**Waiter robot with one tray**

**Who and why**
- We hire out robots to restaurants and service them on site.
- Our clients want a friendly mannequin-style waiter that follows a magnetic floor strip and carries dishes from kitchen to table.
- Staff choose the table on the robot. It speaks to the guests, and a touch sends it home.

**Goals**
- Payload 10 kg.
- Flat tray area at least 320 × 200 mm, rim 1.0 to 1.25 m above the floor.
- The tray reaches at least 200 mm ahead of the base, for seated guests.
- The tray takes 90 °C plates and a dishwasher.
- Serving speed 0.3 m/s.
- 24 V supply; 5 hours per charge at a mean 60 W.

**Limits**
- Height 1.35 to 1.75 m, width up to 550 mm, mass up to 75 kg.
- Turns round within a 1.2 m circle.
- Level indoor floors with tile joints, dry thresholds up to 5 mm, spills and crumbs.

**Safety**
- Full tray: no tipping at 8° tilt in any direction.
- Emergency stop within 100 mm from serving speed, even if the controller hangs.
- It stops short of people ahead; a touch anywhere round its foot also stops it.
- Gap under the foot no more than 25 mm, for toes.

**Must fit**
- Floor strip 30 to 50 mm wide, 1 mm thick, with 125 kHz tags on its centre line.
- Our 24 V lithium iron phosphate chargers, with three-pole XLR plugs.

**Service**
- One technician changes a battery or a drive on site with hand tools.

**Volume, cost, making**
- 50 a year; parts and labour below €6,000 each.
- Our workshop does sheet metal, machining and plastics. It has no laminating, and the volume won't pay for injection moulds.

**Design reasoning**

**What a full tray does to the robot**

1. **Load cases.** Ten kilograms is 98 N. With the tray's middle 325 mm ahead of the drive axle, that gives 98 × 0.325 = 32 N m forward. Two arms share it, but dishes may stand over one hand, so each arm is sized for all 32 N m. I began with 55 kg for the robot; the pieces add up to about 63 kg, or about 715 N loaded. I use the larger figure.

**Turning between tables without running on the strip**

2. **Two driven wheels on a middle axle.** They turn the robot on the spot, and the tray's corner sweeps a radius of 528 mm, or 1.06 m across. A steered front wheel with the driven axle 145 mm further back would sweep 1.33 m, which is too much.

3. **Six castors in three pairs.** They stand 56, 129 and 71 mm each side of the centre line. Even as they swivel, their treads touch the floor no nearer than 35 mm to that line, clear of a 50 mm strip. A single front castor would reach 10 mm further forward and steady the robot, but it would run on strip and tags.

4. **A sprung cradle.** Eight rigid wheels would leave the drives hanging over a tile joint. Each drive sits on a trailing arm with 8 mm of travel each way. The spring gives 77 N, which is 77 × 160/100 = 123 N at the wheel. With the drive's weight, each tyre carries 163 N. The pivot lies 40 mm high and 100 mm ahead, so each newton of drive presses the tyre down by 0.4 N more. Separate arms would let the robot roll sideways, so a steel cross bar joins them. Its screws go in from above, through 20 mm holes in the base plate, into threads in the arms. From below they would come out only with the robot raised on blocks, and at 63 kg that is no lift for one person.

5. **Motors.** Rolling at 3 % takes 21 N and starting at 0.5 m/s² takes 36 N: together 2.1 N m a wheel, against 4 N m rated. With about 245 N on the front castors, a 5 mm lip needs 0.75 × 245 = 184 N, or 6.9 N m a wheel, against 8 N m peak. At 100 rpm a 150 mm wheel gives 0.79 m/s. Brushed 60 W hypoid gear motors do this cheaply. The wheel overhangs its two 6202 bearings, so the outer one carries 163 × 47.5/18 = 430 N, which is light for it.

**Keeping the tray from pulling it over**

6. **Weight low at the back.** The tray's rear edge stands 13 mm ahead of the chest screen, so dishes lift straight up. Moving it back to the reach limit would save only 5.5 N m and run it into the chest. Instead, four 10 mm steel plates (12.8 kg) and the battery (5.2 kg) give back 19 + 7.5 N m. The plates are cut from the same stock as the base. Doubling the stack would bring the robot to 76 kg, over the limit.

**A figure whose arms only hold**

7. **Fixed arms.** Both hands hold one rigid tray, so powered joints would add cost and no use. A bent 22 × 2 mm steel tube runs through each arm: 32 N m / 577 mm³ = 55 MPa, against 235 MPa yield. Two M8 screws and two dowels hold it to the shoulder.

8. **A square-tube spine.** A 30 × 3 mm tube stands on two decks and eight pillars. With the arms' own weight it sees about 40 N m, which at its 10 mm cross holes gives 40 N m / 1,700 mm³ = 24 MPa. The frame parts at the waist, so shoulders, arms and head come off in one piece once the tray and the torso's shells are off.

9. **The tray.** Its flat floor is 369 × 235 mm, with the rim at 1,115 mm. ABS softens too near 90 °C, so it is 3.2 mm high-heat copolyester.

**A skin for fifty a year**

10. **Formed and printed shells.** The skirt is over 900 mm tall. A printed one would be pieced together, and a moulded one would never repay its tool. The hatch and the front and back halves of skirt and torso are vacuum-formed ABS, with draft at the side seams. Head, hands, arms, chest box and stop pod are printed PA12, where detail costs nothing extra. Steel sleeves take the load of the shells' M6 screws off the ABS.

**Stopping, and what touches people**

11. **Foot.** Two steel rings close the base down to 20 mm above the floor. Each carries a rubber switching edge 25 mm deep, which stands about 16 mm proud of the skirt, and 13 mm just behind the axle. A 13 mm profile would stand only about 4 mm proud, and little more than 1 mm there, so that a leg could meet the skirt before it switched.

12. **Stop chain.** The stop button's first contact opens the drive relay's coil circuit; its second clears a watchdog, as do the edges. The watchdog also runs out 45 ms after the controller's last pulse. With the drives cut, a resting relay contact closes each motor through 2.2 ohms. The button stands upright behind the neck, 122 mm back and inside the wheelbase, so a blow down on it cannot tip the robot.

13. **Power and leads.** A 24 V, 20 Ah pack holds 480 Wh: 8 hours at 60 W. The loom climbs through grommets in the decks and up the column, and two M12 plugs feed everything above the waist. Clips keep the switching edges' leads off the floor and out of the castors.

**Making**
- Plates, decks, rings and brackets: laser-cut, then bent or rolled where needed; the deep battery straps are bent from flat bar. Aluminium carries the floor sensors and leaves the strip's field alone.
- Frame: sawn tube and laser-cut plates, welded in a jig and powder-coated.
- Swing arms: milled, with bearing and pivot bores in one set-up so that they are parallel. Axles are turned.
- Shells: formed, routed, drilled and painted. Small shells: printed and painted.
- Bought: motors, wheels, castors, battery, sensors, screen, switches and connectors.

**Assembly and service**
1. Base plate, castors, lower pillars, counterweight and battery straps.
2. Drives from the sides, with cross bar and springs; floor sensors and rings.
3. Decks with boards, column, loom, upper frame.
4. Arms, head, torso halves, tray.
5. Skirt front, skirt back, battery, hatch, stole.

The battery comes out through the hatch after four hatch screws and the rear angle's two. The skirt's front half hangs on four screws, the back half on three. With skirt and rings off, a whole drive slides out sideways.

**Check against the brief**
- Payload 10 kg: arm tubes and column hold by sum, even with all of it at the front of the tray's floor, 442 mm out (75 MPa in one arm tube, 30 MPa in the column). The tray's own sag between the hands is to be tested.
- Tray area and height: met, 369 × 235 mm and 1,115 mm. Reach: met, 256 mm ahead of the foot.
- Hot plates and dishwasher: to be tested. Four nuts must be undone to wash the tray.
- Speed: met, 0.79 m/s available.
- Supply and run time: met by sum, 24 V and 8 hours.
- Height: met, 1,550 mm. Width: met, about 460 mm across the switching edges. Mass: met, about 63 kg.
- Turning circle: met, 1.06 m.
- 5 mm dry threshold: to be tested. Rolling drag lifts the 6.9 N m to 7.4, and dishes at the tray's front add more, so whether the motors' 8 N m peak is enough must be worked out anew. On wet tile I expect only 2.5 mm.
- 8° tilt: to be tested; I estimate 10° forward and 14° sideways with the load in the tray's middle. At the front of its floor it adds 98 × 0.117 = 11.5 N m; that and diagonal tilts are still to be worked out. Straddling the strip costs steadiness: about 40 N m forward already lifts the rear castors. A guest leaning on the tray could topple it: that is missed. Before release the front castors, and the foot and skirt round them, must move forward, within the tray's 56 mm of spare reach. A leaning test must show how far, and whether that is enough.
- Stop within 100 mm: to be tested, estimated at 45 mm. Stop with a hung controller: to be tested.
- Stopping short of people, and on touch: to be tested. The edges give 16 mm at most, and the robot runs about 45 mm on, so the skirt may still push a leg while it halts. They are a last resort behind the ultrasonic and proximity sensors. That stays open: before release the edges need a deeper profile, with more give than the robot's run-on. In front, that takes about 30 mm of the tray's spare reach, which the castors' move also needs.
- Foot gap: met, 20 mm.
- Choosing the table, speech and sending home: touch screen, loudspeaker and palm touch pad are in the model; their software isn't shown and must be tested.
- Tile joints, spills and crumbs: to be tested on castors and floor sensors.
- Strip and tags: met in layout, treads 35 mm off the centre line and the tag reader on it. Charger: the XLR socket is there, but its 4 A fuse suits a 3 A charger; the buyer must give current and pin-out.
- On-site service: met for the battery. For a drive, met in layout: the cross bar's 30 mm screws come out upward, with 215 mm free between base plate and lower deck, so the robot stays on its castors. The wheel comes off first, to reach the spring bolt's nut from the side. Left and right leads of one kind share a plug, so each carries a label with its side.
- Cost: not costed; parts and labour must be priced against €6,000 before release. Fixed arms, brushed motors, formed shells and plate ballast serve it.
- There is no holding brake; on a slope the robot creeps.
- Two changes due before release are not yet in the model: it still has the front castors, foot and skirt in their old place, and the 25 mm edges.

design.py (build123d, millimetres) builds the pieces and their assembly, and ends with product, the parts list, where each made piece names the folder of its shop programs. Its other words: bodies: what moves as one, the first standing still; joins: how the copies of a body hold; joints: a tree, each at 0 in the pose drawn; holds_by: the pair that keeps a setting, or hand, or load; stops: copies that meet at the end of a range; rolls: how it runs on the floor; springs: their two ends; cables: drawn only; order: each copy with the way it comes from, and how far; show: about six seconds of the product at work; along: threaded on before the wire is fixed; carries: the load of its use; yearly: how many are made in a year; spec: the ratings, loads, sizes and flows of such a product; drives: what moves each axis; tools: tool points with their payload. Part 1 of 4:

FILE: design.py
"""Restaurant waiter robot: a mannequin figure with one tray, on a two-wheeled base that follows a magnetic floor strip.

The robot faces -y; its left hand is at +x. Shells and one-off plates are built about the robot's own axis and floor.
"""
import math
from functools import cache
from itertools import accumulate

from build123d import *


BASE, TOP = (Align.CENTER, Align.CENTER, Align.MIN), (Align.CENTER, Align.CENTER, Align.MAX)
SIDES = (1, -1)  # left, right
PITCH = {3: 0.5, 4: 0.7, 5: 0.8, 6: 1.0, 8: 1.25, 10: 1.5, 16: 1.5}  # ISO metric coarse; M16 is the fine thread of the panel sockets
CLEAR = {3: 3.4, 4: 4.5, 5: 5.5, 6: 6.6, 8: 9}  # ISO 273 medium
PILOT = 2.3  # for a 2.9 tapping screw in plastic

# ---------------------------------------------------------------- skin
HEM_Z, WAIST_Z, COLLAR_Z = 68, 1000, 1360
SHELL_WALL, PRINT_WALL = 4, 3
SEAM, GLUE = 0.2, 0.1  # half the gap between two shells; a bond line
SIDE_DRAFT = 6  # degrees of each half oval that lie past the side seam
# Rows: height, half width, depth to the front, depth to the back, fullness
SKIRT = [(30, 213, 213, 264, 0.018), (120, 213, 213, 264, 0.018), (300, 204, 206, 250, 0.02), (440, 190, 194, 226, 0.02), (590, 170, 176, 190, 0.02),
         (730, 149, 155, 151, 0.02), (840, 132, 138, 119, 0.02), (930, 121, 126, 99, 0.03), (1000, 113, 117, 97, 0.03), (1030, 110, 113, 97, 0.03)]
PARTING_W, PARTING_DEEP = 2, 0.5  # the seam down the middle of the skirt's front is a routed line
MIDRIFF = (109.3, 88.6)  # flat at both crowns, where the shells bear on their posts
TORSO = [(980, 115, 120, 100, 0.03), (1000, 113, 117, 97, 0.03), (1070, 106, *MIDRIFF, 0.04), (1120, 106, *MIDRIFF, 0.04), (1170, 110, *MIDRIFF, 0.04), (1212, 116, *MIDRIFF, 0.04),
         (1245, 131, 107, 88, 0.03), (1277, 144, 95, 83, 0.02), (1306, 141, 75, 73, 0), (1333, 114, 59, 60, 0), (1348, 81, 54, 55, 0), (1360, 57, 52, 53, 0), (1374, 52, 51, 52, 0)]
NECKLINE_W, NECKLINE_Z, NECKLINE_R = 37, 1326, 12
SHOULDER_X, ARM_X, SLEEVE_Z = 114, 156, 1175
FOREARM_Z, WRIST_Y = 1052, -270
# Rows: inner point (x, z), outer point (x, z), half depth
UPPER_ARM = [(117, 1201, 142, 1324, 56), (120, 1198, 169, 1305, 50), (121, 1194, 185, 1275, 46), (121, 1189, 191, 1240, 44), (121, 1183, 192, 1205, 42), (121, SLEEVE_Z, 191, SLEEVE_Z, 41)]
# Rows: crook side (y, z), elbow side (y, z), half width
FOREARM = [(-41, SLEEVE_Z, 41, SLEEVE_Z, 35), (-38, 1132, 39, 1126, 34), (-38, 1104, 39, 1074, 34), (-44, 1092, 27, 1032, 34), (-58, 1087, -16, 1016, 34),
           (-105, 1084, -100, 1016, 34), (-180, 1077, -180, 1024, 29), (WRIST_Y, 1072, WRIST_Y, 1032, 25)]
# Rows of the left hand, x from the forearm's axis: y, inner x, outer x, underside, top
PALM = [(WRIST_Y, -25, 25, 1032, 1072), (-295, -30, 29, 1031, 1075), (-325, -40, 34, 1032, 1076), (-360, -45, 32, 1035, 1076), (-385, -45, 29, 1041, 1074), (-397, -40, 24, 1048, 1068)]
PALM_SOLID_Y = -346  # the palm is hollow behind this
TOUCH_PAD, TOUCH_AT = (15, 20, 3), (-12, -320, 1034)  # the return pad lies open in the left palm's underside
TOUCH_SOCKET, TOUCH_SOCKET_X, PLUG_ROOM = (6, 10, 7), -2, 1  # keyed three-pole socket on its back, and the room round it for the plug
# Root, middle joint and tip (x, y, z, radius) of four fingers and the thumb
FINGERS = [((-31, -360, 1058, 9), (-39, -415, 1058, 8), (-43, -448, 1066, 7)), ((-15, -365, 1057, 9), (-20, -425, 1055, 9), (-24, -466, 1063, 7)),
           ((1, -365, 1057, 9), (-1, -428, 1058, 9), (-4, -470, 1067, 7)), ((17, -360, 1058, 9), (18, -422, 1062, 9), (14, -458, 1072, 7)),
           ((13, -305, 1054, 11), (35, -352, 1059, 10), (38, -402, 1070, 8))]
# Rows: height, half width, front y, back y
HEAD = [(1385, 9, -62, -42), (1390, 30, -78, -4), (1400, 45, -86, 30), (1420, 58, -91, 60), (1450, 66, -93, 85), (1480, 67, -91, 94), (1510, 59, -81, 87), (1530, 46, -62, 69), (1543, 29, -37, 45), (1548, 16, -18, 27), (1550, 4, -1, 10)]
NECK_D, NECK_Z = 90, 1325
WINDOW_W, WINDOW_H, WINDOW_Z, WINDOW_LAP, WINDOW_T = (72, 68), 82, 1473, 5, 2  # widths at brow and chin
WINDOW_R = (13, 4)  # corners at brow and chin
WINDOW_RIM_R = 0.7  # rounds the face plate's rim inside the head, where it would run out to a feather edge
EYE_X, EYE_W, EYE_H, EYE_Y, LENS_T = 17, 20, 29, -76, 3
MOUTH_W, MOUTH_H, MOUTH_Y, MOUTH_DROP = 14, 7, -84, 32
DISPLAY_Y, DISPLAY_SCREW_Z = -58, 20
COVER_Y, COVER_SCREW_X = 50, 50  # the head's back cover
BOX_W, BOX_H, BOX_Z, BOX_Y, BOX_R, BOX_WALL, FRAME_T = 192, 102, 1227, -152, 5, 2.5, 4
SCREEN_W, SCREEN_H, NOTCH_W, NOTCH_H = 142, 70, 68, 3
SCREEN_SCREWS, SCREEN_GAP, FRAME_SCREW_X, FRAME_SCREW_Y = (168, 40), 1.4, 86, -136
BOX_SCREWS, BOX_LEAD_Z, BOX_LEAD_D = [(x, z) for z in (1196, 1240) for x in (-48, 48)], 1234, 18
CAMERA_W, CAMERA_D, CAMERA_H, CAMERA_Y = 60, 28, 34, -119
CAMERA_LEAD, CAMERA_LEAD_D = (-18, CAMERA_Y), 19  # passes a USB-A plug with its grip of 16 x 8
TRIPOD_D, TRIPOD_PITCH = 6.35, 1.27  # 1/4-20 UNC camera thread
TRAY_W, TRAY_D, TRAY_DEEP, TRAY_Y, TRAY_TOP = 454, 320, 30, -325, 1115
TRAY_WALL, TRAY_RIM, TRAY_R, TRAY_SLOPE, TRAY_FILLET, TRAY_CORNER = 3.2, 15, 16, 40, 5, 22
TRAY_LIP, LIP_SLOPE, LIP_R = 6, 30, 8  # the rim rolls over: width, degrees, radius
TRAY_UNDER = TRAY_TOP - TRAY_DEEP - TRAY_WALL
SONAR_Z, SONAR_PITCH, SONAR_HOLE, SONAR_BACK, SONAR_SCREWS = 331, 26, 16.5, 12, 52
PROXIMITY_Z, PROXIMITY_HOLE = 930, 12.2
LAMP_Z, LAMP_ANGLE, LAMP_L, LAMP_W, LAMP_HOLE = 888, 74, 84, 22, 6.5
KEY_Z, KEY_ANGLE, KEY_HOLE, KEY_EYE, KEY_RING_D = 400, 83, 19.2, 25, 38
KEY_FLATS, KEY_HOLDER_D, KEY_HOLDER_BACK = 16.2, 31, 10  # double-D cut-out of a 19 mm key switch
# The stop button stands upright on a pod behind the neck: a blow on it goes down into the wheelbase and cannot tip the robot
STOP_Y, STOP_Z, STOP_HOLE, STOP_TRAVEL, STOP_SEAL = 122, 1282, 22.3, 5, 1.2  # 22 mm panel hole to IEC 60947-5-1
POD_W, POD_H, POD_BACK, POD_R, POD_LEAD_Z, POD_LEAD_D = 64, 64, 150, 22, 1244, 16
POD_SCREWS = [(x, z) for z in (1229, 1268) for x in (-24, 24)]
CHARGE_Z, CHARGE_HOLE, CHARGE_SCREWS, CHARGE_FLANGE, CHARGE_TAIL = 450, 24, (19, -24), (26, 31, 2), 26  # XLR socket to IEC 61076-2-103 on a D flange
CHARGE_HOLDER_BACK = 13
SPEAKER_Z, SPEAKER_Y, SPEAKER_PITCH, GRILLE_HOLE, GRILLE_RINGS = 1142, 68, 53, 4, ((0, 1), (9, 6), (18, 12))
HATCH_W, HATCH_H, HATCH_Z, HATCH_R, HATCH_GAP, HATCH_LAP, HATCH_FRAME_T = 214, 310, 255, 30, 1, 12, 4.5
HATCH_SCREWS = [(x, HATCH_Z + z) for z in (-145, 145) for x in (-55, 55)]
# Each half of the skirt comes off by itself, level. It hangs at the waist and floats in height at the hem
HEM_SCREW_Z, HEM_SCREW_ANGLES, HEM_HOLE, HEM_PAD = 88, (134, 226), 13, (25, 2.5)  # back half, about the middle of the base's rear arc
SKIRT_POST_Z, SKIRT_POST_L = 972, 76.2  # back half
HEM_RIB_Z, HEM_RIB_Y, HEM_RIB_R, HEM_RIB_SCREW_R, HEM_RIB_SCREW_ANGLE = 83, -130, 170, 186, 22.5  # front half
WAIST_RIB_Y, WAIST_RIB_SCREWS = -34, [(20, -45), (-20, -45)]  # front half
# Steel sleeves take the screws' load off the plastic: outside, bore, length
HEM_RIB_SLEEVE, WAIST_SLEEVE, SHELL_SLEEVE, SLEEVE_HOLE = (8, 6.2, 16), (8, 6.2, 10), (8, 6.2, 6), 8.5
RIB_T, RIB_W, SKIRT_RIB_Z, TORSO_RIB_Z = 10, 14, (104, 984), (1010, 1186)  # ribs that lap the side seams from inside
# Stole: at even steps from the neck to the elbow, the angles between which the cloth lies (0 outside, -90 in front)
STOLE_X, STOLE_LEAN = (60, 70, 81, 92, 103), 30
STOLE_RIGHT = [(-28, 50), (-58, 75), (-100, 100), (-135, 125), (-148, 140), (-150, 150), (-150, 150), (-150, 150)]
STOLE_LEFT = [(4, 50), (4, 75), (2, 100), (-12, 125), (-60, 140), (-135, 150), (-150, 150), (-150, 150)]
# Collar of the stole, from the front to the nape: x, y, z, half thickness, half height
STOLE_COLLAR = [(8, -72, 1326, 6, 8), (32, -63, 1340, 7, 17), (52, -39, 1365, 8, 17), (59, 0, 1378, 10, 18), (43, 40, 1380, 11, 21), (0, 58, 1380, 11, 20)]

# ---------------------------------------------------------------- base
PLATE_D, PLATE_Z, PLATE_T = 402, 70, 10
REAR_D, REAR_Y = 360, 72  # the plate's rear arc
PLATE_TOP = PLATE_Z + PLATE_T
GEAR_BAY, WHEEL_BAY, BAY_R = (64, -44, 47), (150, 83), 6  # inner x and the y limits of the two cut-outs
TRACK_Y, TRACK_SCREWS, TAG_Y, TAG_SCREWS = -85, 48, -24, 44
BASE_LEAD, FRONT_LEAD, BASE_LEAD_D = (0, TAG_Y), (0, -150), 18.2
BASE_LEADS = [BASE_LEAD, (0, TRACK_Y), FRONT_LEAD]
# P-clips keep the switching edges' leads off the floor and out of the castors: the rear lead's under the plate, the front lead's on it
REAR_CLIPS, FRONT_CLIPS = [(44, 2), (0, 184)], [(0, -132)]
P_CLIP_D, P_CLIP_W, P_CLIP_T, P_CLIP_GAP, P_CLIP_HOLE, P_CLIP_SCREW, P_CLIP_END = 4, 10, 1.2, 0.2, 4.4, 10, 15  # the last two from the lead's axis
# The dark rim under the hem: two rings close round all wheels down to toe height, each with a switching edge along its foot. They unscrew for work on the drives
RING_T, RING_Z, RING_EAR, EDGE_H, EDGE_T, EDGE_R, EDGE_LEAD_D = 3, 20, (28, 102), 25, 25, 6, 6.5  # RING_EAR: width and top of the lugs for the hem screws
# Rings: y of the centre, inner radius, then in degrees from straight ahead the middle, the half span and the screws into the plate's rim
FRONT_RING, REAR_RING = (0, PLATE_D / 2 + SEAM, 0, 92, (-50, 0, 50)), (REAR_Y, REAR_D / 2 + SEAM, 180, 63.5, (150, 180, 210))
RING_BREAK = 0.4  # chamfer on both sides of each ring's lower edge, which hands meet when the robot is lifted
RING_SCREW_Z, RING_THREAD, LAP_SCREW_Z = PLATE_Z + PLATE_T / 2, 9, 56
# Each end of the rear ring runs on, past a short flat, in a wider arc round the drive wheel, and laps inside the front ring by FLANK_LAP degrees past the axle
FLANK_X, FLANK_FLAT, FLANK_LAP, FLANK_BARE = FRONT_RING[1] - RING_T - GLUE, 4, 1.2, 1.4  # FLANK_BARE: degrees behind the axle at which the rear edge ends
FLANK_TURN = 90 - REAR_RING[3]
FLANK_R = (FLANK_X - REAR_RING[1] * math.cos(math.radians(FLANK_TURN)) - FLANK_FLAT * math.sin(math.radians(FLANK_TURN))) / (1 - math.cos(math.radians(FLANK_TURN)))
CASTOR_HOLES, CASTOR_TRAIL, CASTOR_D = 48, 18, 50  # 50 mm plate castor, M6 on a 48 square
# Three pairs of castors straddle the floor strip, as far out as the rings leave room for their sweep: y of the arc's centre, radius, degrees from straight ahead
CASTOR_SEATS = [(y, r, s * a) for y, r, a in ((0, 155, 21), (REAR_Y, 134, 106), (REAR_Y, 134, 148)) for s in SIDES]
CASTORS = [(r * math.sin(math.radians(a)), y - r * math.cos(math.radians(a))) for y, r, a in CASTOR_SEATS]
SHEET_T, SHEET_R = 2, 2  # small brackets
HANGER_Y, HANGER_SPAN, HANGER_DROP, HANGER_W, HANGER_FOOT, HANGER_SCREW_X = -48, 106, 23, 64, 18, 15
HANGER_SCREW = HANGER_SPAN / 2 + 11
# The counterweight balances 10 kg on the tray. So loaded, the robot stands a slope of 10 degrees forward and 14 sideways; a castor lifts under 40 N m forward and 80 N m sideways
WEIGHT_R, WEIGHT_Y, WEIGHT_PLATES, WEIGHT_TONGUE, WEIGHT_SCREW = 172, 96, 3, (72, 58), (123, 158)
BATTERY_Z = PLATE_TOP + (WEIGHT_PLATES + 1) * PLATE_T  # above the hatch's sill, so that the battery slides out backward
BATTERY, BATTERY_Y, BATTERY_SOCKET = (175, 125, 166), 147, (50, 69.5, 150)  # the usual case of a 24 V 20 Ah pack, sold within 2 mm each way
STRAP_Y, STRAP_W, STRAP_FOOT, STRAP_SCREW_X, STRAP_GAP, PAD_T, PAD_GAP = (112, 180), 25, 20, 106, 5, 6, 4
LINER_W, LINER_T, LINER_L = 20, 8, 140  # half-round sponge strips in the straps lead the pack in, and grip it whatever its size
ANGLE_W, ANGLE_FOOT, ANGLE_H, ANGLE_SCREW = 64, 22, 24, (14, 20)
PILLAR_AF, PILLAR_L, PILLAR_STUD, PILLAR_THREAD, PILLAR_SQUARE = 17, 215, 11, 16, 100
RELIEF_D, RELIEF_W = 6.2, 2  # DIN 76 undercut for M8
PILLARS = [(x * PILLAR_SQUARE / 2, y * PILLAR_SQUARE / 2) for y in SIDES for x in SIDES]
DECK_T, LOWER_DECK_D, LOWER_DECK_Y, UPPER_DECK, GROMMET_HOLE = 3, 330, 15, (210, 270, 50), 20
LOWER_DECK_Z = PLATE_TOP + PILLAR_L
UPPER_DECK_Z = LOWER_DECK_Z + DECK_T + PILLAR_L
LOWER_GROMMETS, UPPER_GROMMETS = [BASE_LEAD, (92, -96), (-92, -96)], [(84, 0), (-84, 0)]
BOARD_T, BOARD_R, STANDOFF_H, BOARD_MARGIN = 1.6, 3, 8, 5
CONTROL, CONTROL_AT = (130, 100), (0, 116)
DRIVER, DRIVER_X, DRIVER_Y = (80, 84), 106, 27
RELAY_AT, FUSE_AT, CONVERTER_AT, AMPLIFIER_AT = (-104, 88), (104, 88), (0, 100), (0, -100)
RELAY_SCREWS, FUSE_SCREWS, CONVERTER_SCREWS, AMPLIFIER_SCREWS = 44, 52, 88, 72

# ---------------------------------------------------------------- drives
WHEEL_D, WHEEL_W, TRACK, HUB_D = 150, 30, 340, 126
AXLE_Z = WHEEL_D / 2
BEARING_ID, BEARING_OD, BEARING_W = 15, 35, 11  # 6202-2RS
SWING_X, SWING_T, SWING_BOSS_D, SWING_BAR, SWING_FILLET, SWING = 130, 32, 64, 32, 8, 4.5  # SWING in degrees each way
SWING_IN, SWING_OUT = SWING_X - SWING_T / 2, SWING_X + SWING_T / 2
# The arms trail from a low pivot: each newton of drive presses the tyres down by 0.4 N more, and braking eases them, which keeps the rear castors down
PIVOT_Y, PIVOT_Z, PIVOT_D, PIVOT_L, PIVOT_THREAD, BUSH_OD, BUSH_L = -100, 40, 12, 40, 10, 14, 12  # ISO 7379 shoulder screw in ISO 3547 bushes
LUG_W, LUG_T, LUG_FACE = 30, 20, SWING_IN - 1.2  # flat bar; a bush's flange and half the end play lie between lug and arm
LUG_SEAT = PIVOT_L - 2 * (SWING_X - LUG_FACE)  # the screw's shoulder goes so far into the lug
TAIL_Y, TAIL_TOP, TAIL_T, TAIL_END, TAIL_SLOT, SEAT_D, SEAT_DEEP = 60, 116, 13, 77, (22, 10), 28, 2
SPRING_OD, SPRING_WIRE, SPRING_COILS, SPRING_FREE, SPRING_L = 27, 3, 10, 75, 60  # 5.1 N/mm, 77 N as fitted: with the drive's weight, 163 N on each tyre
SPRING_Z = TAIL_TOP - SEAT_DEEP
# A cross bar makes one cradle of both arms, so that a push from the side is borne on the whole track of the drive wheels
CROSS_Y, CROSS_W, CROSS_T, CROSS_Z = -61, 30, 8, PIVOT_Z + SWING_BAR / 2
CROSS_SCREW_L, CROSS_ACCESS, BUMP_X = 30, 20, 105  # the screws go in from above, through holes in the base plate; the bump pads lie inboard of these
BUFFER_D, BUFFER_T, BUMP_T, CAP_D, CAP_T, CAP_SPIGOT, CAP_L, CAP_BORE = 24, 10, 2, 28, 4, 20, 8, 8.5
GEAR_W, GEAR_D, GEAR_PCD, GEAR_BORE, PINION_Y, MOTOR_D, MOTOR_Z, MOTOR_L = 44, 76, 50, 14, 25, 58, 46, 92
GEAR_X = SWING_IN - GEAR_W / 2
SPACER_L, SPACER_OD, SPACER_ID = 7, 20, 15.1  # between the inner rings: the second bearing is pressed home against it
SHIELD_D, SHIELD_ID = 62, 29
AXLE_X, AXLE_COLLAR_D, AXLE_THREAD = 72, 20, 14  # x of the inner end
CLIP_GROOVE_D, CLIP_GROOVE_W = 14.3, 1.1  # DIN 471, 15 x 1
AXLE_COLLAR = SWING_OUT - AXLE_X
AXLE_GROOVE = AXLE_COLLAR - 2 * BEARING_W - SPACER_L - CLIP_GROOVE_W - 0.1
AXLE_STEP, AXLE_SEAT, AXLE_L = AXLE_GROOVE - 1.8, (TRACK - WHEEL_W) / 2 - AXLE_X, (TRACK + WHEEL_W) / 2 - AXLE_X - 1
WHEEL_CAP_D, WHEEL_CAP_T = 24, 4
KEY_W, KEY_L, KEY_DEEP = 5, 20, 3  # DIN 6885 A
KEYS = [(GEAR_X - AXLE_X, GEAR_BORE / 2 - KEY_DEEP), (TRACK / 2 - AXLE_X, BEARING_ID / 2 - KEY_DEEP)]  # along the axle, floor

# ---------------------------------------------------------------- column and arm cores
TUBE, TUBE_WALL, TUBE_R = 30, 3, 4.5
FOOT_W, FOOT_T, FLANGE_T, CORNER_R = 124, 8, 6, 8
FOOT_Z = UPPER_DECK_Z + DECK_T
WAIST_RING_T, WAIST_PLATE, SPINE_FOOT_W, SPINE_SCREWS, WAIST_SCREWS, LOOM_X, FINGER_ROOM = 10, (170, 110), 72, 52, (108, 80), 70, 54
SOCKET_THREAD, SOCKET_FLANGE, SOCKET_TAIL, PLUG_REACH, PLUG_L = 16, 4, 19, 8.5, 55  # M12 connectors to IEC 61076-2-101
TIE_Z, TIE_W, TIE_T = (720, 880), 4.8, 1.3
WAIST_TOP = WAIST_Z - WAIST_RING_T / 2
COLUMN_L = WAIST_TOP - FLANGE_T - FOOT_Z - FOOT_T
SHOULDER_Z, SHOULDER_PLATE = 1268, (58, 74)
SHOULDER_HOLES, DOWEL_D, DOWEL_L = (40, 54), 6, 14  # screws on one diagonal, where the driver passes the spine; ISO 2338 dowels on the other
DOWEL_SLOT = (8, 6.1)  # in the arm, for the second dowel, in line with the first, so that any arm fits any shoulder
SPINE_Z = WAIST_TOP + FLANGE_T
SPINE_L = SHOULDER_Z - TUBE / 2 - SPINE_Z
NECK_POST_L = NECK_Z - FLANGE_T - SHOULDER_Z - TUBE / 2
NECK_SCREWS, NECK_LEAD, NECK_LEAD_D = [(0, -32), (26, 24), (-26, 24)], (0, 30), 16
CORE_D, CORE_WALL, CORE_BEND, CORE_TOP, CORE_END, CORE_PLATE_T = 22, 2, 44, 1298, -362, 8
BAR_END = ARM_X - CORE_D / 2 - CORE_PLATE_T - FLANGE_T
TRAY_PLATE, TRAY_PLATE_IN, TRAY_PLATE_T, TRAY_PAD_T, WEB_L, WEB_T = (104, 120), 22, 3, 2, 66, 4  # TRAY_PLATE_IN: its middle lies inboard of the arm
TRAY_STUDS, TRAY_STUD_HOLE, TRAY_WINDOW = [(-40, 42), (-40, -42)], 8, (-16, 40, 56)
TRAY_PLATE_Z = TRAY_UNDER - TRAY_PAD_T - TRAY_PLATE_T
WEB_H = TRAY_PLATE_Z - FOREARM_Z - CORE_D / 2
POST_Z, POST_AF, POST_THREAD, POST_PAD, SPINE_SLEEVE = (1085, 1200), 13, 14, (16, 2.5), (10, 6.4, TUBE)
FRONT_POST_L, BACK_POST_L = (depth - TUBE / 2 - SHELL_SLEEVE[2] for depth in MIDRIFF)
VENT_D, ARM_LEAD_X, ARM_LEAD_D = 4, -16, 5
COUPLING_Z, COUPLING_L, COUPLING_T, COUPLING_PITCH = 1150, 28, 8, 2.5  # in-line connectors on both sides of the spine

# ---------------------------------------------------------------- sockets of the two boards (x, y on the board)
CONTROL_SOCKETS = {"right driver": (-44, -43), "right encoder": (-26, -43), "track": (-9, -43), "tag": (9, -43), "left encoder": (26, -43), "left driver": (44, -43),
                   "supply": (-47, 43), "relay": (-35, 43), "stop": (-22, 43), "eyes": (-7, 43), "touch": (7, 43), "screen": (22, 43), "sonar": (38, 43),
                   "precharge": (-57, -24), "right lamp": (-57, -6), "charger": (-57, 10),
                   "left lamp": (57, -26), "proximity": (57, -10), "front edge": (57, 6), "rear edge": (57, 20)}
DRIVER_SOCKETS = {"supply": (-32, -12), "motor": (32, 18), "signal": (0, -36)}
SUPPLY_PITCH, SUPPLY_H = 5.08, 10  # a driver's screw plug: from plus to minus, and from the board to where the wires enter


# ---------------------------------------------------------------- sculpted bodies
def fair(rows, count):
    """Rows at even steps, on curves that pass through the given ones and never overshoot them."""
    steps = [max(abs(v - u) for u, v in zip(a, b)) for a, b in zip(rows, rows[1:])]
    rates = [[(v - u) / h for u, v in zip(a, b)] for a, b, h in zip(rows, rows[1:], steps)]
    slopes = [rates[0], *([2 * p * q / (p + q) if p * q > 0 else 0 for p, q in zip(a, b)] for a, b in zip(rates, rates[1:])), rates[-1]]
    starts, out = [0, *accumulate(steps)], []
    for s in (i * starts[-1] / (count - 1) for i in range(count)):
        k = max(j for j in range(len(steps)) if starts[j] <= s + 1e-9)
        t, h = (s - starts[k]) / steps[k], steps[k]
        out.append([(1 + 2 * t) * (1 - t) ** 2 * a + t * (1 - t) ** 2 * h * p + t * t * (3 - 2 * t) * b + t * t * (t - 1) * h * q
                    for a, b, p, q in zip(rows[k], rows[k + 1], slopes[k], slopes[k + 1])])
    return out


def centre(ring):
    return sum(ring, Vector()) / len(ring)


def oval(middle, u, v, full=0.0, count=16):
    """A ring of points with the half axes u and v; full pushes it toward a rectangle."""
    turns = [2 * math.pi * (k + 0.5) / count for k in range(count)]
    return [Vector(middle) + (Vector(u) * math.cos(t) + Vector(v) * math.sin(t)) * (1 + full * math.sin(2 * t) ** 2) for t in turns]


def arch(row, side, count=19):
    """The front (side -1) or back (side 1) half of a row, run on past the side seam so that it has draft there."""
    z, half, front, back, full = row
    past = math.radians(SIDE_DRAFT)
    swell = lambda t: 1 + full * math.sin(2 * t) ** 2
    sunk = math.sin(past) * swell(past)
    a, b = half / math.cos(past) / swell(past), (front if side < 0 else back) / (1 - sunk)
    return [Vector(a * math.cos(t) * swell(t), side * b * (math.sin(t) * swell(t) - sunk), z) for t in (math.pi * k / (count - 1) for k in range(count))]


def grown(rings, by, closed=True):
    """The rings moved along the surface's normal (outward if by is positive); the two end rings stay flat."""
    out, count, last = [], len(rings[0]), len(rings) - 1
    for i, ring in enumerate(rings):
        middle, moved = centre(ring), []
        for k, point in enumerate(ring):
            before, after = ((k - 1) % count, (k + 1) % count) if closed else (max(k - 1, 0), min(k + 1, count - 1))
            moved.append((ring[after] - ring[before]).cross(rings[min(i + 1, last)][k] - rings[max(i - 1, 0)][k]).normalized())
        if i == 0:
            outward = math.copysign(1, sum(n.dot(p - middle) for n, p in zip(moved, ring)))
        moved = [p + n * (outward * by) for p, n in zip(ring, moved)]
        if i in (0, last):
            axis, middle = (ring[0] - middle).cross(ring[count // 4] - middle).normalized(), centre(moved)
            moved = [p - axis * (p - middle).dot(axis) for p in moved]
        out.append(moved)
    return out


def lofted(rings, closed=True):
    """A smooth solid through rings of points; open rings are shut by a straight line."""
    if not closed:
        return Solid.make_loft([Wire([Edge.make_spline(ring, parameters=list(range(len(ring)))), Edge.make_line(ring[-1], ring[0])]) for ring in rings])
    count, step, wires = len(rings[0]), len(rings[0]) // 4, []
    for ring in rings:
        pulls = [((ring[(k + 1) % count] - ring[k - 1]) * 8 - ring[(k + 2) % count] + ring[k - 2]) / 12 for k in range(count)]
        wires.append(Wire([Edge.make_spline((ring + ring)[k:k + step + 1], [pulls[k] + pulls[k + 1] / 1000, pulls[(k + step) % count]], parameters=list(range(step + 1)), scale=False)
                           for k in range(0, count, step)]))  # four quarters with a trace of a corner, which keeps the loft from twisting
    return Solid.make_loft(wires)


def run_on(rings, by=3):
    """The rings with both ends drawn out, for a room that is open there."""
    out = list(rings)
    for i, inner in ((0, 1), (-1, -2)):
        middle = centre(rings[i])
        axis = (rings[i][0] - middle).cross(rings[i][len(rings[i]) // 4] - middle).normalized()
        axis *= math.copysign(by, axis.dot(middle - centre(rings[inner])))
        out[i] = [p + axis for p in rings[i]]
    return out


def slab(x=(-999, 999), y=(-999, 999), z=(-99, 1999)):
    """The space between planes, to trim a body with."""
    return Solid.make_box(x[1] - x[0], y[1] - y[0], z[1] - z[0], Plane((x[0], y[0], z[0])))


def beside(side, gap=SEAM):
    return (-999, -gap) if side < 0 else (gap, 999)


@cache
def skirt_body(side, inset=0.0):
    return lofted(grown([arch(row, side) for row in fair(SKIRT, 21)], -inset, False), False)


@cache
def torso_body(side, inset=0.0):
    return lofted(grown([arch(row, side) for row in fair(TORSO, 36)], -inset, False), False)


@cache
def head_body(inset=0.0):
    return lofted(grown([oval((0, (front + back) / 2, z), (half, 0, 0), (0, (back - front) / 2, 0), 0.02) for z, half, front, back in fair(HEAD, 28)], -inset))


@cache
def upper_arm_rings():
    """From the torso's armhole, fanned about the armpit, down to the sleeve's edge."""
    rims = [(torso_body(side) & slab(x=(SHOULDER_X, 999), y=beside(side, 0), z=(TRAY_TOP, COLLAR_Z))).faces().sort_by(Axis.X)[0] for side in (-1, 1)]
    rim = [e.position_at(k / 120) for face in rims for e in face.edges() if e.geom_type != GeomType.LINE for k in range(121)]
    low, high = min(p.Z for p in rim), max(p.Z for p in rim)
    rows = fair([(SHOULDER_X, low, SHOULDER_X, high, max(abs(p.Y) for p in rim)), *UPPER_ARM], 14)
    rings = [oval(((x0 + x1) / 2, 0, (z0 + z1) / 2), ((x1 - x0) / 2, 0, (z1 - z0) / 2), (0, half, 0), count=24) for x0, z0, x1, z1, half in rows]
    middle = Vector(SHOULDER_X, 0, (low + high) / 2)
    swell = [(max(rim, key=lambda q: (q - middle).normalized().dot(p - middle)) - middle).length / (p - middle).length - 1 for p in rings[0]]
    fade = lambda i: max(0, 1 - i / 7) ** 2
    return [[p + (p - centre(ring)) * s * fade(i) for p, s in zip(ring, swell)] for i, ring in enumerate(rings)]


@cache
def forearm_rings():
    return [oval((0, (y0 + y1) / 2, (z0 + z1) / 2), (half, 0, 0), (0, (y1 - y0) / 2, (z1 - z0) / 2)) for y0, z0, y1, z1, half in fair(FOREARM, 26)]


@cache
def palm_rings():
    return [oval(((x0 + x1) / 2, y, (z0 + z1) / 2), ((x1 - x0) / 2, 0, 0), (0, 0, (z1 - z0) / 2), 0.1 * min(1, (WRIST_Y - y) / 60)) for y, x0, x1, z0, z1 in fair(PALM, 12)]


@cache
def tray_body(inset=0.0):
    """The tray's underside, or with inset its top, on a thick slab above the rim."""
    below, slope, fall = TRAY_WALL - inset, math.radians(TRAY_SLOPE), math.radians(LIP_SLOPE)
    top, back, lip = TRAY_TOP - below, 2 * (TRAY_RIM - below * math.tan(math.pi / 4 - slope / 2)), TRAY_LIP + below * math.tan(fall / 2)
    spread, drop = 2 * TRAY_DEEP * math.tan(slope), TRAY_LIP
    with BuildPart() as tray:
        with Locations((0, TRAY_Y, top - drop)):
            Box(TRAY_W + 60, TRAY_D + 60, 20 + drop, align=BASE)
        for z, less in ((top - drop, lip - drop / math.tan(fall)), (top, lip)):
            with BuildSketch(Plane((0, TRAY_Y, z))):
                RectangleRounded(TRAY_W - 2 * less, TRAY_D - 2 * less, TRAY_CORNER - less)
        loft(ruled=True, mode=Mode.SUBTRACT)
        for z, less in ((top - TRAY_DEEP, back + spread), (top, back)):
            with BuildSketch(Plane((0, TRAY_Y, z))):
                RectangleRounded(TRAY_W - less, TRAY_D - less, TRAY_R - inset)
        loft(ruled=True)
        rim = lambda: tray.faces().filter_by(Plane.XY).sort_by(Axis.Z)[-2]
        fillet(tray.edges().group_by(Axis.Z)[0], TRAY_FILLET + below)
        fillet(rim().inner_wires()[0].edges(), TRAY_FILLET + inset)
        fillet(rim().outer_wire().edges(), LIP_R - below)
    return tray.part


def spot(body, origin, way):
    """The plane that touches the body where a ray leaves it; its x lies level and its z points out."""
    point, normal = max(body.find_intersection_points(Axis(origin, way)), key=lambda hit: hit[0].dot(Vector(way)))
    return Plane(point, Vector(0, 0, 1).cross(normal).normalized(), normal)


def rise(body, place, radius):
    """How far the body's surface stands above the place, at four points of a circle."""
    rays = (place.from_local_coords((x, y, -20)) for x, y in ((radius, 0), (0, radius), (-radius, 0), (0, -radius)))
    return [place.to_local_coords(spot(body, ray, place.z_dir).origin).Z for ray in rays]


def bearing_to(angle):
    """The level direction at so many degrees from straight ahead, toward the left hand."""
    return Vector(math.sin(math.radians(angle)), -math.cos(math.radians(angle)), 0)


@cache
def on_skirt(angle, z, x=0):
    return spot(skirt_body(1 if bearing_to(angle).Y > 0 else -1), (x, 0, z), bearing_to(angle))


@cache
def on_torso(side, z, x=0):
    return spot(torso_body(side), (x, 0, z), (0, side, 0))


def across(y, z=0):
    """An upright sketch plane at y, seen from the front, with its origin at height z."""
    return Plane((0, y, z), (1, 0, 0), (0, -1, 0))


def inside_line(body, side, z, gap=GLUE):
    """Points along the inside of the front (side -1) or back (side 1) half of a shell at one height, from side seam to side seam."""
    rim = max((body(side, SHELL_WALL + gap) & slab(y=beside(side, 0), z=(0, z))).faces().sort_by(Axis.Z)[-1].edges(), key=lambda e: e.length)
    return [(p.X, p.Y) for p in sorted((rim.position_at(k / 12) for k in range(13)), key=lambda p: side * p.X)]


def on_ring(arc, angle, z, out=0):
    """The plane that touches a ring of the base, so far outside its inner face."""
    y, radius = arc[:2]
    return Plane(Vector(0, y, z) + bearing_to(angle) * (radius + out), bearing_to(angle + 90), bearing_to(angle))


def bent(path, thickness, radius):
    """The section of a bent strip, upright in XZ, from the middle line of its sheet."""
    with BuildSketch(Plane.XZ) as section:
        with BuildLine():
            FilletPolyline(*path, radius=radius + thickness / 2)
        trace(line_width=thickness)
    return section.sketch


def blind_thread(d, depth):
    """Cuts a tapped hole at each place, with the tap drill's run and point below it."""
    core, run = (d - PITCH[d]) / 2, depth + 3 * PITCH[d]
    with BuildSketch(Plane.XZ) as half:
        Polygon((0, 0), (0, -run - 0.6 * core), (core, -run), (core, -depth), (d / 2, -depth), (d / 2, 0), align=None)
    add(Solid.revolve(half.sketch.face(), 360, Axis.Z), mode=Mode.SUBTRACT)


def grid(dx, dy, at=(0, 0)):
    return [(at[0] + x * dx / 2, at[1] + y * dy / 2) for y in SIDES for x in SIDES]


def pair(dx, dy, at=(0, 0)):
    return [(at[0] + s * dx / 2, at[1] + s * dy / 2) for s in SIDES]


# ---------------------------------------------------------------- skirt
def skirt_front_holes():
    """Place and diameter of each hole in the skirt's front half."""
    sonar = on_skirt(0, SONAR_Z)
    return [*((sonar.shift_origin(sonar.from_local_coords((0, s * SONAR_PITCH / 2, 0))), SONAR_HOLE) for s in SIDES), (on_skirt(0, PROXIMITY_Z), PROXIMITY_HOLE),
            (on_skirt(KEY_ANGLE, KEY_Z), KEY_HOLE), *((on_skirt(s * LAMP_ANGLE, LAMP_Z), LAMP_HOLE) for s in SIDES)]


def hem_screw(angle):
    return on_ring(REAR_RING, angle, HEM_SCREW_Z, RING_T)


def charge_screws():
    charge = on_skirt(180, CHARGE_Z)
    return [charge.shift_origin(charge.from_local_coords(at)) for at in pair(*CHARGE_SCREWS)]


def skirt_back_holes():
    return [(on_skirt(180, CHARGE_Z), CHARGE_HOLE), *((place, CLEAR[3]) for place in charge_screws()), (on_skirt(180, SKIRT_POST_Z), SLEEVE_HOLE),
            *((hem_screw(angle).offset(SHELL_SLEEVE[2]), HEM_HOLE) for angle in HEM_SCREW_ANGLES)]


def hatch_holes():
    return [(on_skirt(180, z, x), CLEAR[4]) for x, z in HATCH_SCREWS]


def pierce(holes):
    for place, d in holes:
        with Locations(place):
            Cylinder(d / 2, 24, mode=Mode.SUBTRACT)


def hatch_outline(grow):
    with BuildSketch(across(0, HATCH_Z)) as outline:
        RectangleRounded(HATCH_W + 2 * grow, HATCH_H + 2 * grow, HATCH_R + grow)
    return outline.sketch


def make_skirt_front():
    with BuildPart() as shell:
        add(skirt_body(-1))
        add(slab(y=beside(-1), z=(HEM_Z, WAIST_Z - SEAM)), mode=Mode.INTERSECT)
        add(skirt_body(-1, SHELL_WALL), mode=Mode.SUBTRACT)
        add(slab(x=(-PARTING_W / 2, PARTING_W / 2), y=(-999, -50)) - skirt_body(-1, PARTING_DEEP), mode=Mode.SUBTRACT)
        pierce(skirt_front_holes())
    return shell.part


def make_skirt_back():
    with BuildPart() as shell:
        add(skirt_body(1))
        add(slab(y=beside(1), z=(HEM_Z, WAIST_Z - SEAM)), mode=Mode.INTERSECT)
        add(skirt_body(1, SHELL_WALL), mode=Mode.SUBTRACT)
        extrude(hatch_outline(0), amount=-PLATE_D, mode=Mode.SUBTRACT)
        pierce(skirt_back_holes())
    return shell.part


def make_hatch():
    with BuildPart() as hatch:
        extrude(hatch_outline(-HATCH_GAP), amount=-PLATE_D)
        add(skirt_body(1), mode=Mode.INTERSECT)
        add(skirt_body(1, SHELL_WALL), mode=Mode.SUBTRACT)
        pierce(hatch_holes())
    return hatch.part


def make_hatch_frame():  # bonded behind the opening: the hatch's rebate
    with BuildPart() as frame:
        extrude(hatch_outline(HATCH_LAP), amount=-PLATE_D)
        extrude(hatch_outline(-HATCH_LAP), amount=-PLATE_D, mode=Mode.SUBTRACT)
        add(skirt_body(1, SHELL_WALL + SEAM), mode=Mode.INTERSECT)
        add(skirt_body(1, SHELL_WALL + SEAM + HATCH_FRAME_T), mode=Mode.SUBTRACT)
        with Locations(*(place.offset(-SHELL_WALL - 0.08) for place, _ in hatch_holes())):
            Cylinder(5, 9, align=TOP)
            Cylinder(2.5, 9, align=TOP, mode=Mode.SUBTRACT)  # for a heat-set insert M4
    return frame.part


def lap_rib(body, low, high, gap=GLUE):
    """Bonded in a front half; the back half slides over it."""
    heights = [low + (high - low) * k / 16 for k in range(17)]
    line = [(min(spot(body(side, SHELL_WALL + gap), (0, side * RIB_T / 2, z), (1, 0, 0)).origin.X for side in SIDES), z) for z in heights]
    with BuildPart() as rib:
        with BuildSketch(Plane.XZ):
            with BuildLine():
                outer = Spline(*line)
                inner = Spline(*((x - RIB_W, z) for x, z in line))
                Line(outer @ 0, inner @ 0)
                Line(outer @ 1, inner @ 1)
            make_face()
        extrude(amount=RIB_T / 2, both=True)
    return rib.part


def make_seam_rib():
    return lap_rib(skirt_body, *SKIRT_RIB_Z)


def make_torso_rib():
    return lap_rib(torso_body, *TORSO_RIB_Z, GLUE / 2)


def cross_rib(top, back, screws, notches):
    """A level rib bonded in the skirt's front half, ahead of y = back, with holes for two sleeves and round notches in its back edge."""
    line = inside_line(skirt_body, -1, top, SEAM)
    with BuildPart() as rib:
        with BuildSketch():
            with BuildLine():
                Spline(*line)
                Line(line[-1], line[0])
            make_face()
            Rectangle(2 * PLATE_D, -2 * back, mode=Mode.SUBTRACT)
            holes(*notches)
            holes(SLEEVE_HOLE, screws)
        extrude(amount=RIB_T)
    return rib.part


def make_hem_rib():
    return cross_rib(HEM_RIB_Z + RIB_T, HEM_RIB_Y, HEM_RIB_SCREWS, (2 * HEM_RIB_R, [(0, 0)]))


def make_waist_rib():
    return cross_rib(WAIST_TOP - FLANGE_T, WAIST_RIB_Y, WAIST_RIB_SCREWS, (18, grid(*WAIST_SCREWS)))


def make_waist_ring():  # screwed to the frame; it laps the seam between skirt and torso from inside
    front, back = (inside_line(torso_body, side, WAIST_TOP + WAIST_RING_T, SEAM) for side in (-1, 1))
    with BuildPart() as ring:
        with BuildSketch():
            with BuildLine():
                Spline(*front)
                Spline(front[-1], *back[1:-1], front[0])
            make_face()
            RectangleRounded(SPINE_FOOT_W + 4, SPINE_FOOT_W + 4, CORNER_R, mode=Mode.SUBTRACT)
            SlotCenterToCenter(2 * LOOM_X, FINGER_ROOM, mode=Mode.SUBTRACT)  # round the two waist plugs
            holes(SLEEVE_HOLE, grid(*WAIST_SCREWS) + WAIST_RIB_SCREWS)
        extrude(amount=WAIST_RING_T)
    return ring.part


def make_key_holder():  # bonded behind the key switch's hole: its flats take the key's torque, and its back seats the nut
    with BuildPart() as holder:
        with BuildSketch() as cut_out:
            Circle(KEY_HOLE / 2)
            Rectangle(KEY_FLATS, KEY_HOLE, mode=Mode.INTERSECT)
        with BuildSketch(on_skirt(KEY_ANGLE, KEY_Z).offset(-KEY_HOLDER_BACK)) as section:
            Circle(KEY_HOLDER_D / 2)
            add(cut_out.sketch, mode=Mode.SUBTRACT)
        extrude(section.sketch, amount=KEY_HOLDER_BACK)
        add(skirt_body(-1, SHELL_WALL + SEAM), mode=Mode.INTERSECT)
    return holder.part


def make_charge_holder():  # bonded behind the charge socket's hole, to take its two screws
    with BuildPart() as holder:
        with BuildSketch(on_skirt(180, CHARGE_Z).offset(-CHARGE_HOLDER_BACK)):
            RectangleRounded(CHARGE_FLANGE[0] + 6, CHARGE_FLANGE[1] + 6, 5)
            Circle(CHARGE_HOLE / 2, mode=Mode.SUBTRACT)
            holes(PILOT, pair(*CHARGE_SCREWS))
        extrude(amount=CHARGE_HOLDER_BACK)
        add(skirt_body(1, SHELL_WALL + SEAM), mode=Mode.INTERSECT)
    return holder.part


def make_sonar_holder():
    with BuildPart() as holder:
        with BuildSketch(on_skirt(0, SONAR_Z).offset(-SONAR_BACK)):
            RectangleRounded(28, SONAR_SCREWS + 12, 5)
            with Locations(pair(0, SONAR_PITCH)):
                Circle(8.2, mode=Mode.SUBTRACT)
            with Locations(pair(0, SONAR_SCREWS)):
                Circle(PILOT / 2, mode=Mode.SUBTRACT)
        extrude(amount=SONAR_BACK)
        add(skirt_body(-1, SHELL_WALL + SEAM), mode=Mode.INTERSECT)
    return holder.part


# ---------------------------------------------------------------- torso and chest box
def torso_front_holes():
    return [*((on_torso(-1, z), SLEEVE_HOLE) for z in POST_Z), *((on_torso(-1, z, x), CLEAR[4]) for x, z in BOX_SCREWS), (on_torso(-1, BOX_LEAD_Z), BOX_LEAD_D)]


def torso_back_holes():
    grille = [(r * math.cos(2 * math.pi * k / n), SPEAKER_Z + r * math.sin(2 * math.pi * k / n)) for r, n in GRILLE_RINGS for k in range(n)]
    return [*((on_torso(1, z), SLEEVE_HOLE) for z in POST_Z), (on_torso(1, POD_LEAD_Z), POD_LEAD_D), *((on_torso(1, z, x), CLEAR[3]) for x, z in POD_SCREWS),
            *((on_torso(1, z, x), GRILLE_HOLE) for x, z in grille)]


def torso_half(side):
    add(torso_body(side))
    add(slab(x=(SEAM - SHOULDER_X, SHOULDER_X - SEAM), y=beside(side), z=(WAIST_Z + SEAM, COLLAR_Z)), mode=Mode.INTERSECT)
    add(torso_body(side, SHELL_WALL), mode=Mode.SUBTRACT)


def neckline(stock=0):
    """A vee with a round bottom, run on past the collar."""
    with BuildSketch(Plane.XZ) as outline:
        Polygon((-NECKLINE_W + stock, COLLAR_Z + 12), (0, NECKLINE_Z - NECKLINE_R / 2 + stock), (NECKLINE_W - stock, COLLAR_Z + 12), align=None)
        fillet(outline.vertices().sort_by(Axis.Y)[0], NECKLINE_R - stock / 2)
        fillet(outline.vertices().group_by(Axis.Y)[-1], 4.5)
    return outline.sketch


def make_torso_front():
    with BuildPart() as shell:
        torso_half(-1)
        extrude(neckline(), amount=-BOX_Y, dir=(0, -1, 0), mode=Mode.SUBTRACT)
        pierce(torso_front_holes())
    return shell.part


def make_torso_back():
    with BuildPart() as shell:
        torso_half(1)
        pierce(torso_back_holes())
    return shell.part


def make_speaker_mount():
    with BuildPart() as mount:
        with BuildSketch(across(SPEAKER_Y, SPEAKER_Z)):
            Circle(34)
            with Locations(grid(SPEAKER_PITCH, SPEAKER_PITCH)):
                Circle(5)
                Circle(PILOT / 2, mode=Mode.SUBTRACT)
            Circle(30, mode=Mode.SUBTRACT)
        extrude(amount=-30)
        add(torso_body(1, SHELL_WALL + SEAM), mode=Mode.INTERSECT)
    return mount.part


def make_stop_pod():
    seats = [on_torso(1, z, x) for x, z in POD_SCREWS]
    with BuildPart() as pod:
        with BuildSketch(Plane((0, POD_BACK / 2, STOP_Z - POD_H))):
            RectangleRounded(POD_W, POD_BACK, POD_R)
        extrude(amount=POD_H)
        fillet(pod.edges().filter_by(Plane.XY), PRINT_WALL + 1)
        with Locations(*seats):
            bosses = Cylinder(5.5, 14, align=BASE, mode=Mode.PRIVATE)
        with BuildSketch(Plane((0, POD_BACK / 2, STOP_Z - POD_H + PRINT_WALL))):
            RectangleRounded(POD_W - 2 * PRINT_WALL, POD_BACK - 2 * PRINT_WALL, POD_R - PRINT_WALL)
        add(extrude(amount=POD_H - 2 * PRINT_WALL, mode=Mode.PRIVATE) - bosses.solids(), mode=Mode.SUBTRACT)
        add([torso_body(1, -SEAM), slab(y=(-999, 0))], mode=Mode.SUBTRACT)
        with Locations(*seats):
            Cylinder(PILOT / 2, 11, align=BASE, mode=Mode.SUBTRACT)
        with Locations((0, STOP_Y, STOP_Z)):
            Cylinder(STOP_HOLE / 2, 2 * PRINT_WALL, align=TOP, mode=Mode.SUBTRACT)
    return pod.part

def make_chest_box():
    front = BOX_Y + FRAME_T
    with BuildPart() as box:
        with BuildSketch(across(front, BOX_Z)):
            RectangleRounded(BOX_W - 2 * BOX_WALL, BOX_H - 2 * BOX_WALL, BOX_R - BOX_WALL)
        room = extrude(amount=-110, mode=Mode.PRIVATE) - torso_body(-1, -SEAM - BOX_WALL)
        with BuildSketch(across(front, BOX_Z)):
            RectangleRounded(BOX_W, BOX_H, BOX_R)
            RectangleRounded(70, 76, 10, mode=Mode.SUBTRACT)  # for leads and the torso's screw
        extrude(amount=-110)
        add(room, mode=Mode.SUBTRACT)
        seats = [on_torso(-1, z, x).offset(PRINT_WALL + 1) for x, z in BOX_SCREWS]
        with Locations(*seats):
            Cylinder(6, PRINT_WALL - 0.5, align=TOP)
            Cylinder(CLEAR[4] / 2, 10, align=TOP, mode=Mode.SUBTRACT)
        add(torso_body(-1, -SEAM), mode=Mode.SUBTRACT)
        with Locations((0, CAMERA_Y, BOX_Z)):  # the camera's screw, and the driver's way to it
            Cylinder(3.5, BOX_H, align=BASE, mode=Mode.SUBTRACT)
            Cylinder(5.5, BOX_H, align=TOP, mode=Mode.SUBTRACT)
        with Locations((*CAMERA_LEAD, BOX_Z)):
            Cylinder(CAMERA_LEAD_D / 2, BOX_H, align=BASE, mode=Mode.SUBTRACT)
        with Locations([(x, y, BOX_Z) for x, y in pair(2 * FRAME_SCREW_X, 0, (0, FRAME_SCREW_Y))]):
            Cylinder(CLEAR[3] / 2, BOX_H, align=TOP, mode=Mode.SUBTRACT)
    return box.part


def make_screen_frame():
    lip = (BOX_W - 2 * BOX_WALL - 0.6, BOX_H - 2 * BOX_WALL - 0.6)
    with BuildPart() as frame:
        with BuildSketch(across(BOX_Y, BOX_Z)):
            RectangleRounded(BOX_W, BOX_H, BOX_R)
            RectangleRounded(SCREEN_W, SCREEN_H, 2, mode=Mode.SUBTRACT)
            with Locations((0, -SCREEN_H / 2)):
                RectangleRounded(NOTCH_W, 2 * NOTCH_H, 2, mode=Mode.SUBTRACT)
        extrude(amount=-FRAME_T)
        fillet(frame.faces().sort_by(Axis.Y)[0].outer_wire().edges(), 2.5)
        back = across(BOX_Y + FRAME_T, BOX_Z)
        with BuildSketch(back):  # lip and bosses
            RectangleRounded(*lip, 2.5)
            Rectangle(lip[0] - 4, lip[1] - 4, mode=Mode.SUBTRACT)
        extrude(amount=-6)
        with BuildSketch(back):
            with Locations(grid(*SCREEN_SCREWS)):
                Circle(3.6)
                Circle(PILOT / 2, mode=Mode.SUBTRACT)
        extrude(amount=-SCREEN_GAP - 7)
        with BuildSketch(back):
            with Locations(pair(2 * FRAME_SCREW_X, 0, (0, 5 - lip[1] / 2))):
                Rectangle(10, 10)
        extrude(amount=BOX_Y + FRAME_T - FRAME_SCREW_Y - 5)
        with Locations([(x, y, BOX_Z - lip[1] / 2) for x, y in pair(2 * FRAME_SCREW_X, 0, (0, FRAME_SCREW_Y))]):
            Cylinder(PILOT / 2, 10, align=BASE, mode=Mode.SUBTRACT)
    return frame.part


def make_screen_gasket():
    with BuildPart() as gasket:
        with BuildSketch():
            RectangleRounded(SCREEN_W + 14, SCREEN_H + 16, 3)
            RectangleRounded(SCREEN_W + 2, SCREEN_H + 7, 2, mode=Mode.SUBTRACT)
        extrude(amount=2)
    return gasket.part


# ---------------------------------------------------------------- head
def window(grow=0):
    (brow, chin), high = (width / 2 + grow for width in WINDOW_W), WINDOW_H / 2 + grow
    with BuildSketch(across(0, WINDOW_Z)) as outline:
        Polygon((chin, -high), (brow, high), (-brow, high), (-chin, -high), align=None)
        for end, radius in zip((-1, 0), WINDOW_R):
            fillet(outline.vertices().group_by(Axis.Y)[end], radius + grow)
    return outline.sketch


def make_head():
    floor = 4
    with BuildPart() as head:
        add(head_body())
        with Locations((0, 0, NECK_Z)):
            Cylinder(NECK_D / 2, 110, align=BASE)
        add(head_body(PRINT_WALL), mode=Mode.SUBTRACT)
        with Locations((0, 0, NECK_Z + floor)):
            Cylinder(NECK_D / 2 - PRINT_WALL, 110, align=BASE, mode=Mode.SUBTRACT)
        extrude(window(), amount=120, mode=Mode.SUBTRACT)
        add(slab(y=(COVER_Y, 999)), mode=Mode.SUBTRACT)
        with Locations([(x, y, NECK_Z) for x, y in NECK_SCREWS]):  # bosses for heat-set inserts M5
            Cylinder(6, 12, align=BASE)
            Cylinder(3, 12, align=BASE, mode=Mode.SUBTRACT)
        with Locations((*NECK_LEAD, NECK_Z)):  # a spigot locates the head, and bushes the lead's hole
            Cylinder(NECK_LEAD_D / 2 - 0.3, FLANGE_T + 1, align=TOP)
            Cylinder(NECK_LEAD_D / 2 - 2, 4 * floor, mode=Mode.SUBTRACT)
        with BuildSketch(across(COVER_Y, WINDOW_Z)):  # lugs for the back cover
            with Locations(pair(2 * COVER_SCREW_X + 16, 0)):
                SlotOverall(26, 10)
            with Locations(pair(2 * COVER_SCREW_X, 0)):
                Circle(PILOT / 2, mode=Mode.SUBTRACT)
        add(extrude(amount=10, mode=Mode.PRIVATE) & head_body(PRINT_WALL / 2))
    return head.part


def make_head_cover():
    with BuildPart() as cover:
        with BuildSketch(across(COVER_Y - 1, WINDOW_Z)):
            with Locations(pair(2 * COVER_SCREW_X, 0)):
                Circle(5.5)
        bosses = extrude(amount=-40, mode=Mode.PRIVATE)
        add(head_body())
        add(head_body(PRINT_WALL) - bosses, mode=Mode.SUBTRACT)
        add(slab(y=(COVER_Y, 999)), mode=Mode.INTERSECT)
        with Locations(across(COVER_Y + 2.5, WINDOW_Z)):
            with Locations(pair(2 * COVER_SCREW_X, 0)):
                Cylinder(3.3, 40, align=TOP, mode=Mode.SUBTRACT)
                Cylinder(CLEAR[3] / 2, 10, mode=Mode.SUBTRACT)
    return cover.part


def eyes(y, grow):
    with BuildSketch(across(y, WINDOW_Z)) as outlines:
        with Locations(pair(2 * EYE_X, 0)):
            Ellipse(EYE_W / 2 + grow, EYE_H / 2 + grow)
    return outlines.sketch


def mouth(y, grow):
    with BuildSketch(across(y, WINDOW_Z - MOUTH_DROP)) as outline:
        SlotOverall(MOUTH_W + 2 * grow, MOUTH_H + 2 * grow)
    return outline.sketch


def make_face_plate():
    """Closes the head's window from inside, and carries the display with a light well to each eye and to the mouth."""
    with BuildPart() as plate:
        extrude(window(WINDOW_LAP), amount=120)
        add(head_body(PRINT_WALL + GLUE), mode=Mode.INTERSECT)
        add(head_body(PRINT_WALL + GLUE + WINDOW_T), mode=Mode.SUBTRACT)
        rim = plate.faces().filter_by(GeomType.BSPLINE, reverse=True).edges()
        back = plate.faces().filter_by(GeomType.BSPLINE).filter_by(lambda face: face.normal_at().Y > 0)
        fillet([edge for edge in back.edges() if edge in rim], WINDOW_RIM_R)
        with BuildSketch(across(DISPLAY_Y, WINDOW_Z)):
            with Locations(pair(0, 2 * DISPLAY_SCREW_Z)):
                Circle(3.6)
        bosses = extrude(amount=50, mode=Mode.PRIVATE)
        wells = [extrude(light(DISPLAY_Y, 1.8), amount=50, mode=Mode.PRIVATE) for light in (eyes, mouth)]
        add([stub & head_body(PRINT_WALL + GLUE + WINDOW_T / 2) for stub in (bosses, *wells)])
        for light, y in ((eyes, EYE_Y), (mouth, MOUTH_Y)):
            extrude(light(DISPLAY_Y, -1), amount=50, mode=Mode.SUBTRACT)
            extrude(light(y, SEAM), amount=50, mode=Mode.SUBTRACT)  # the lenses' seats
        with Locations(across(DISPLAY_Y, WINDOW_Z)):
            with Locations(pair(0, 2 * DISPLAY_SCREW_Z)):
                Cylinder(PILOT / 2, 10, align=BASE, mode=Mode.SUBTRACT)
    return plate.part


def make_eye_lens():
    with BuildPart() as lens:
        with BuildSketch():
            Ellipse(EYE_W / 2, EYE_H / 2)
        extrude(amount=LENS_T)
    return lens.part


def make_mouth_lens():
    with BuildPart() as lens:
        with BuildSketch():
            SlotOverall(MOUTH_W, MOUTH_H)
        extrude(amount=LENS_T)
    return lens.part


# ---------------------------------------------------------------- arms, tray and stole
@cache
def make_left_upper_arm():
    with BuildPart() as arm:
        add(lofted(upper_arm_rings()))
        add(lofted(run_on(grown(upper_arm_rings(), -PRINT_WALL))), mode=Mode.SUBTRACT)
    return arm.part


def make_right_upper_arm():
    with BuildPart() as arm:
        add(make_left_upper_arm())
        mirror(about=Plane.YZ, mode=Mode.REPLACE)
    return arm.part


@cache
def forearm_shell():
    """Elbow and forearm with three bulkheads that grip the core, and a spigot at each end."""
    sleeve, wrist = FOREARM[0], FOREARM[-1]
    with BuildPart() as shell:
        add(lofted(forearm_rings()))
        room = lofted(run_on(grown(forearm_rings(), -PRINT_WALL)))
        add(room - [slab(z=(SLEEVE_Z - PRINT_WALL, 1999)), slab(y=(-125, -125 + PRINT_WALL)), slab(y=(-999, WRIST_Y + PRINT_WALL))], mode=Mode.SUBTRACT)
        with BuildSketch(Plane.XY.offset(SLEEVE_Z)):
            Ellipse(sleeve[4] - PRINT_WALL - 0.5, sleeve[2] - PRINT_WALL - 0.5)
            Ellipse(sleeve[4] - PRINT_WALL - 2.5, sleeve[2] - PRINT_WALL - 2.5, mode=Mode.SUBTRACT)
        extrude(amount=8)
        with BuildSketch(across(WRIST_Y, FOREARM_Z)):
            Ellipse(wrist[4] - PRINT_WALL - 0.5, wrist[1] - FOREARM_Z - PRINT_WALL - 0.5)
        extrude(amount=8)
        for place, length in ((Plane.XY.offset(SLEEVE_Z - 10), 20), (across(-100, FOREARM_Z), 200)):
            with BuildSketch(place):  # the core's way, and a notch beside it into which the lead is laid with its plugs on
                Circle(CORE_D / 2 + SEAM)
                SlotCenterPoint((ARM_LEAD_X / 2, 0), (ARM_LEAD_X, 0), ARM_LEAD_D)
            extrude(amount=length, mode=Mode.SUBTRACT)
    return shell.part


def forearm_half(side):
    with BuildPart() as half:
        add(forearm_shell())
        add(slab(x=beside(side, 0)), mode=Mode.INTERSECT)
    return half.part


def make_forearm_left_half():
    return forearm_half(1)


def make_forearm_right_half():
    return forearm_half(-1)


@cache
def hand_shell():
    with BuildPart() as hand:
        add(lofted(palm_rings()))
        for root, joint, (x, y, z, r) in FINGERS:
            rows = fair([root, joint, (x, y + r, z, r)], 14) + [(x, y + r * (1 - math.sin(a)), z, r * math.cos(a)) for a in map(math.radians, (30, 55, 78))]
            add(lofted([oval(row[:3], (row[3], 0, 0), (0, 0, row[3]), count=8) for row in rows]))
        add(lofted(run_on(grown(palm_rings(), -PRINT_WALL))) & slab(y=(PALM_SOLID_Y, 0)), mode=Mode.SUBTRACT)
        with Locations(across(CORE_END - 6, FOREARM_Z)):  # socket for the core, and slot for its web
            Cylinder(CORE_D / 2 + SEAM, 40, align=TOP, mode=Mode.SUBTRACT)
        add(slab(x=(-6, 6), y=(CORE_END, 0), z=(FOREARM_Z, 1999)), mode=Mode.SUBTRACT)
    return hand.part


def make_left_hand():
    (x, y, z), (wide, long, thick) = TOUCH_AT, TOUCH_PAD
    with BuildPart() as hand:
        add(hand_shell())
        with Locations(TOUCH_AT):  # seat of the return pad
            seat = Box(wide + 6, long + 6, thick + 5, mode=Mode.PRIVATE)
        add(seat & lofted(grown(palm_rings(), -PRINT_WALL / 2)))
        with Locations((x, y, z + thick / 2 + GLUE)):
            Box(wide + 2 * SEAM, long + 2 * SEAM, 3 * thick, align=TOP, mode=Mode.SUBTRACT)
        with Locations((x + TOUCH_SOCKET_X, y, z)):  # the lead's plug is drawn out through this
            Box(*(size + 2 * PLUG_ROOM for size in TOUCH_SOCKET), align=BASE, mode=Mode.SUBTRACT)
    return hand.part


def make_right_hand():
    with BuildPart() as hand:
        add(hand_shell())
        mirror(about=Plane.YZ, mode=Mode.REPLACE)
    return hand.part


def make_tray():
    with BuildPart() as tray:
        with BuildSketch(Plane((0, TRAY_Y, TRAY_UNDER - 1))):
            RectangleRounded(TRAY_W, TRAY_D, TRAY_CORNER)
        extrude(amount=2 * TRAY_DEEP)
        add(tray_body(), mode=Mode.INTERSECT)
        add(tray_body(TRAY_WALL), mode=Mode.SUBTRACT)
    return tray.part
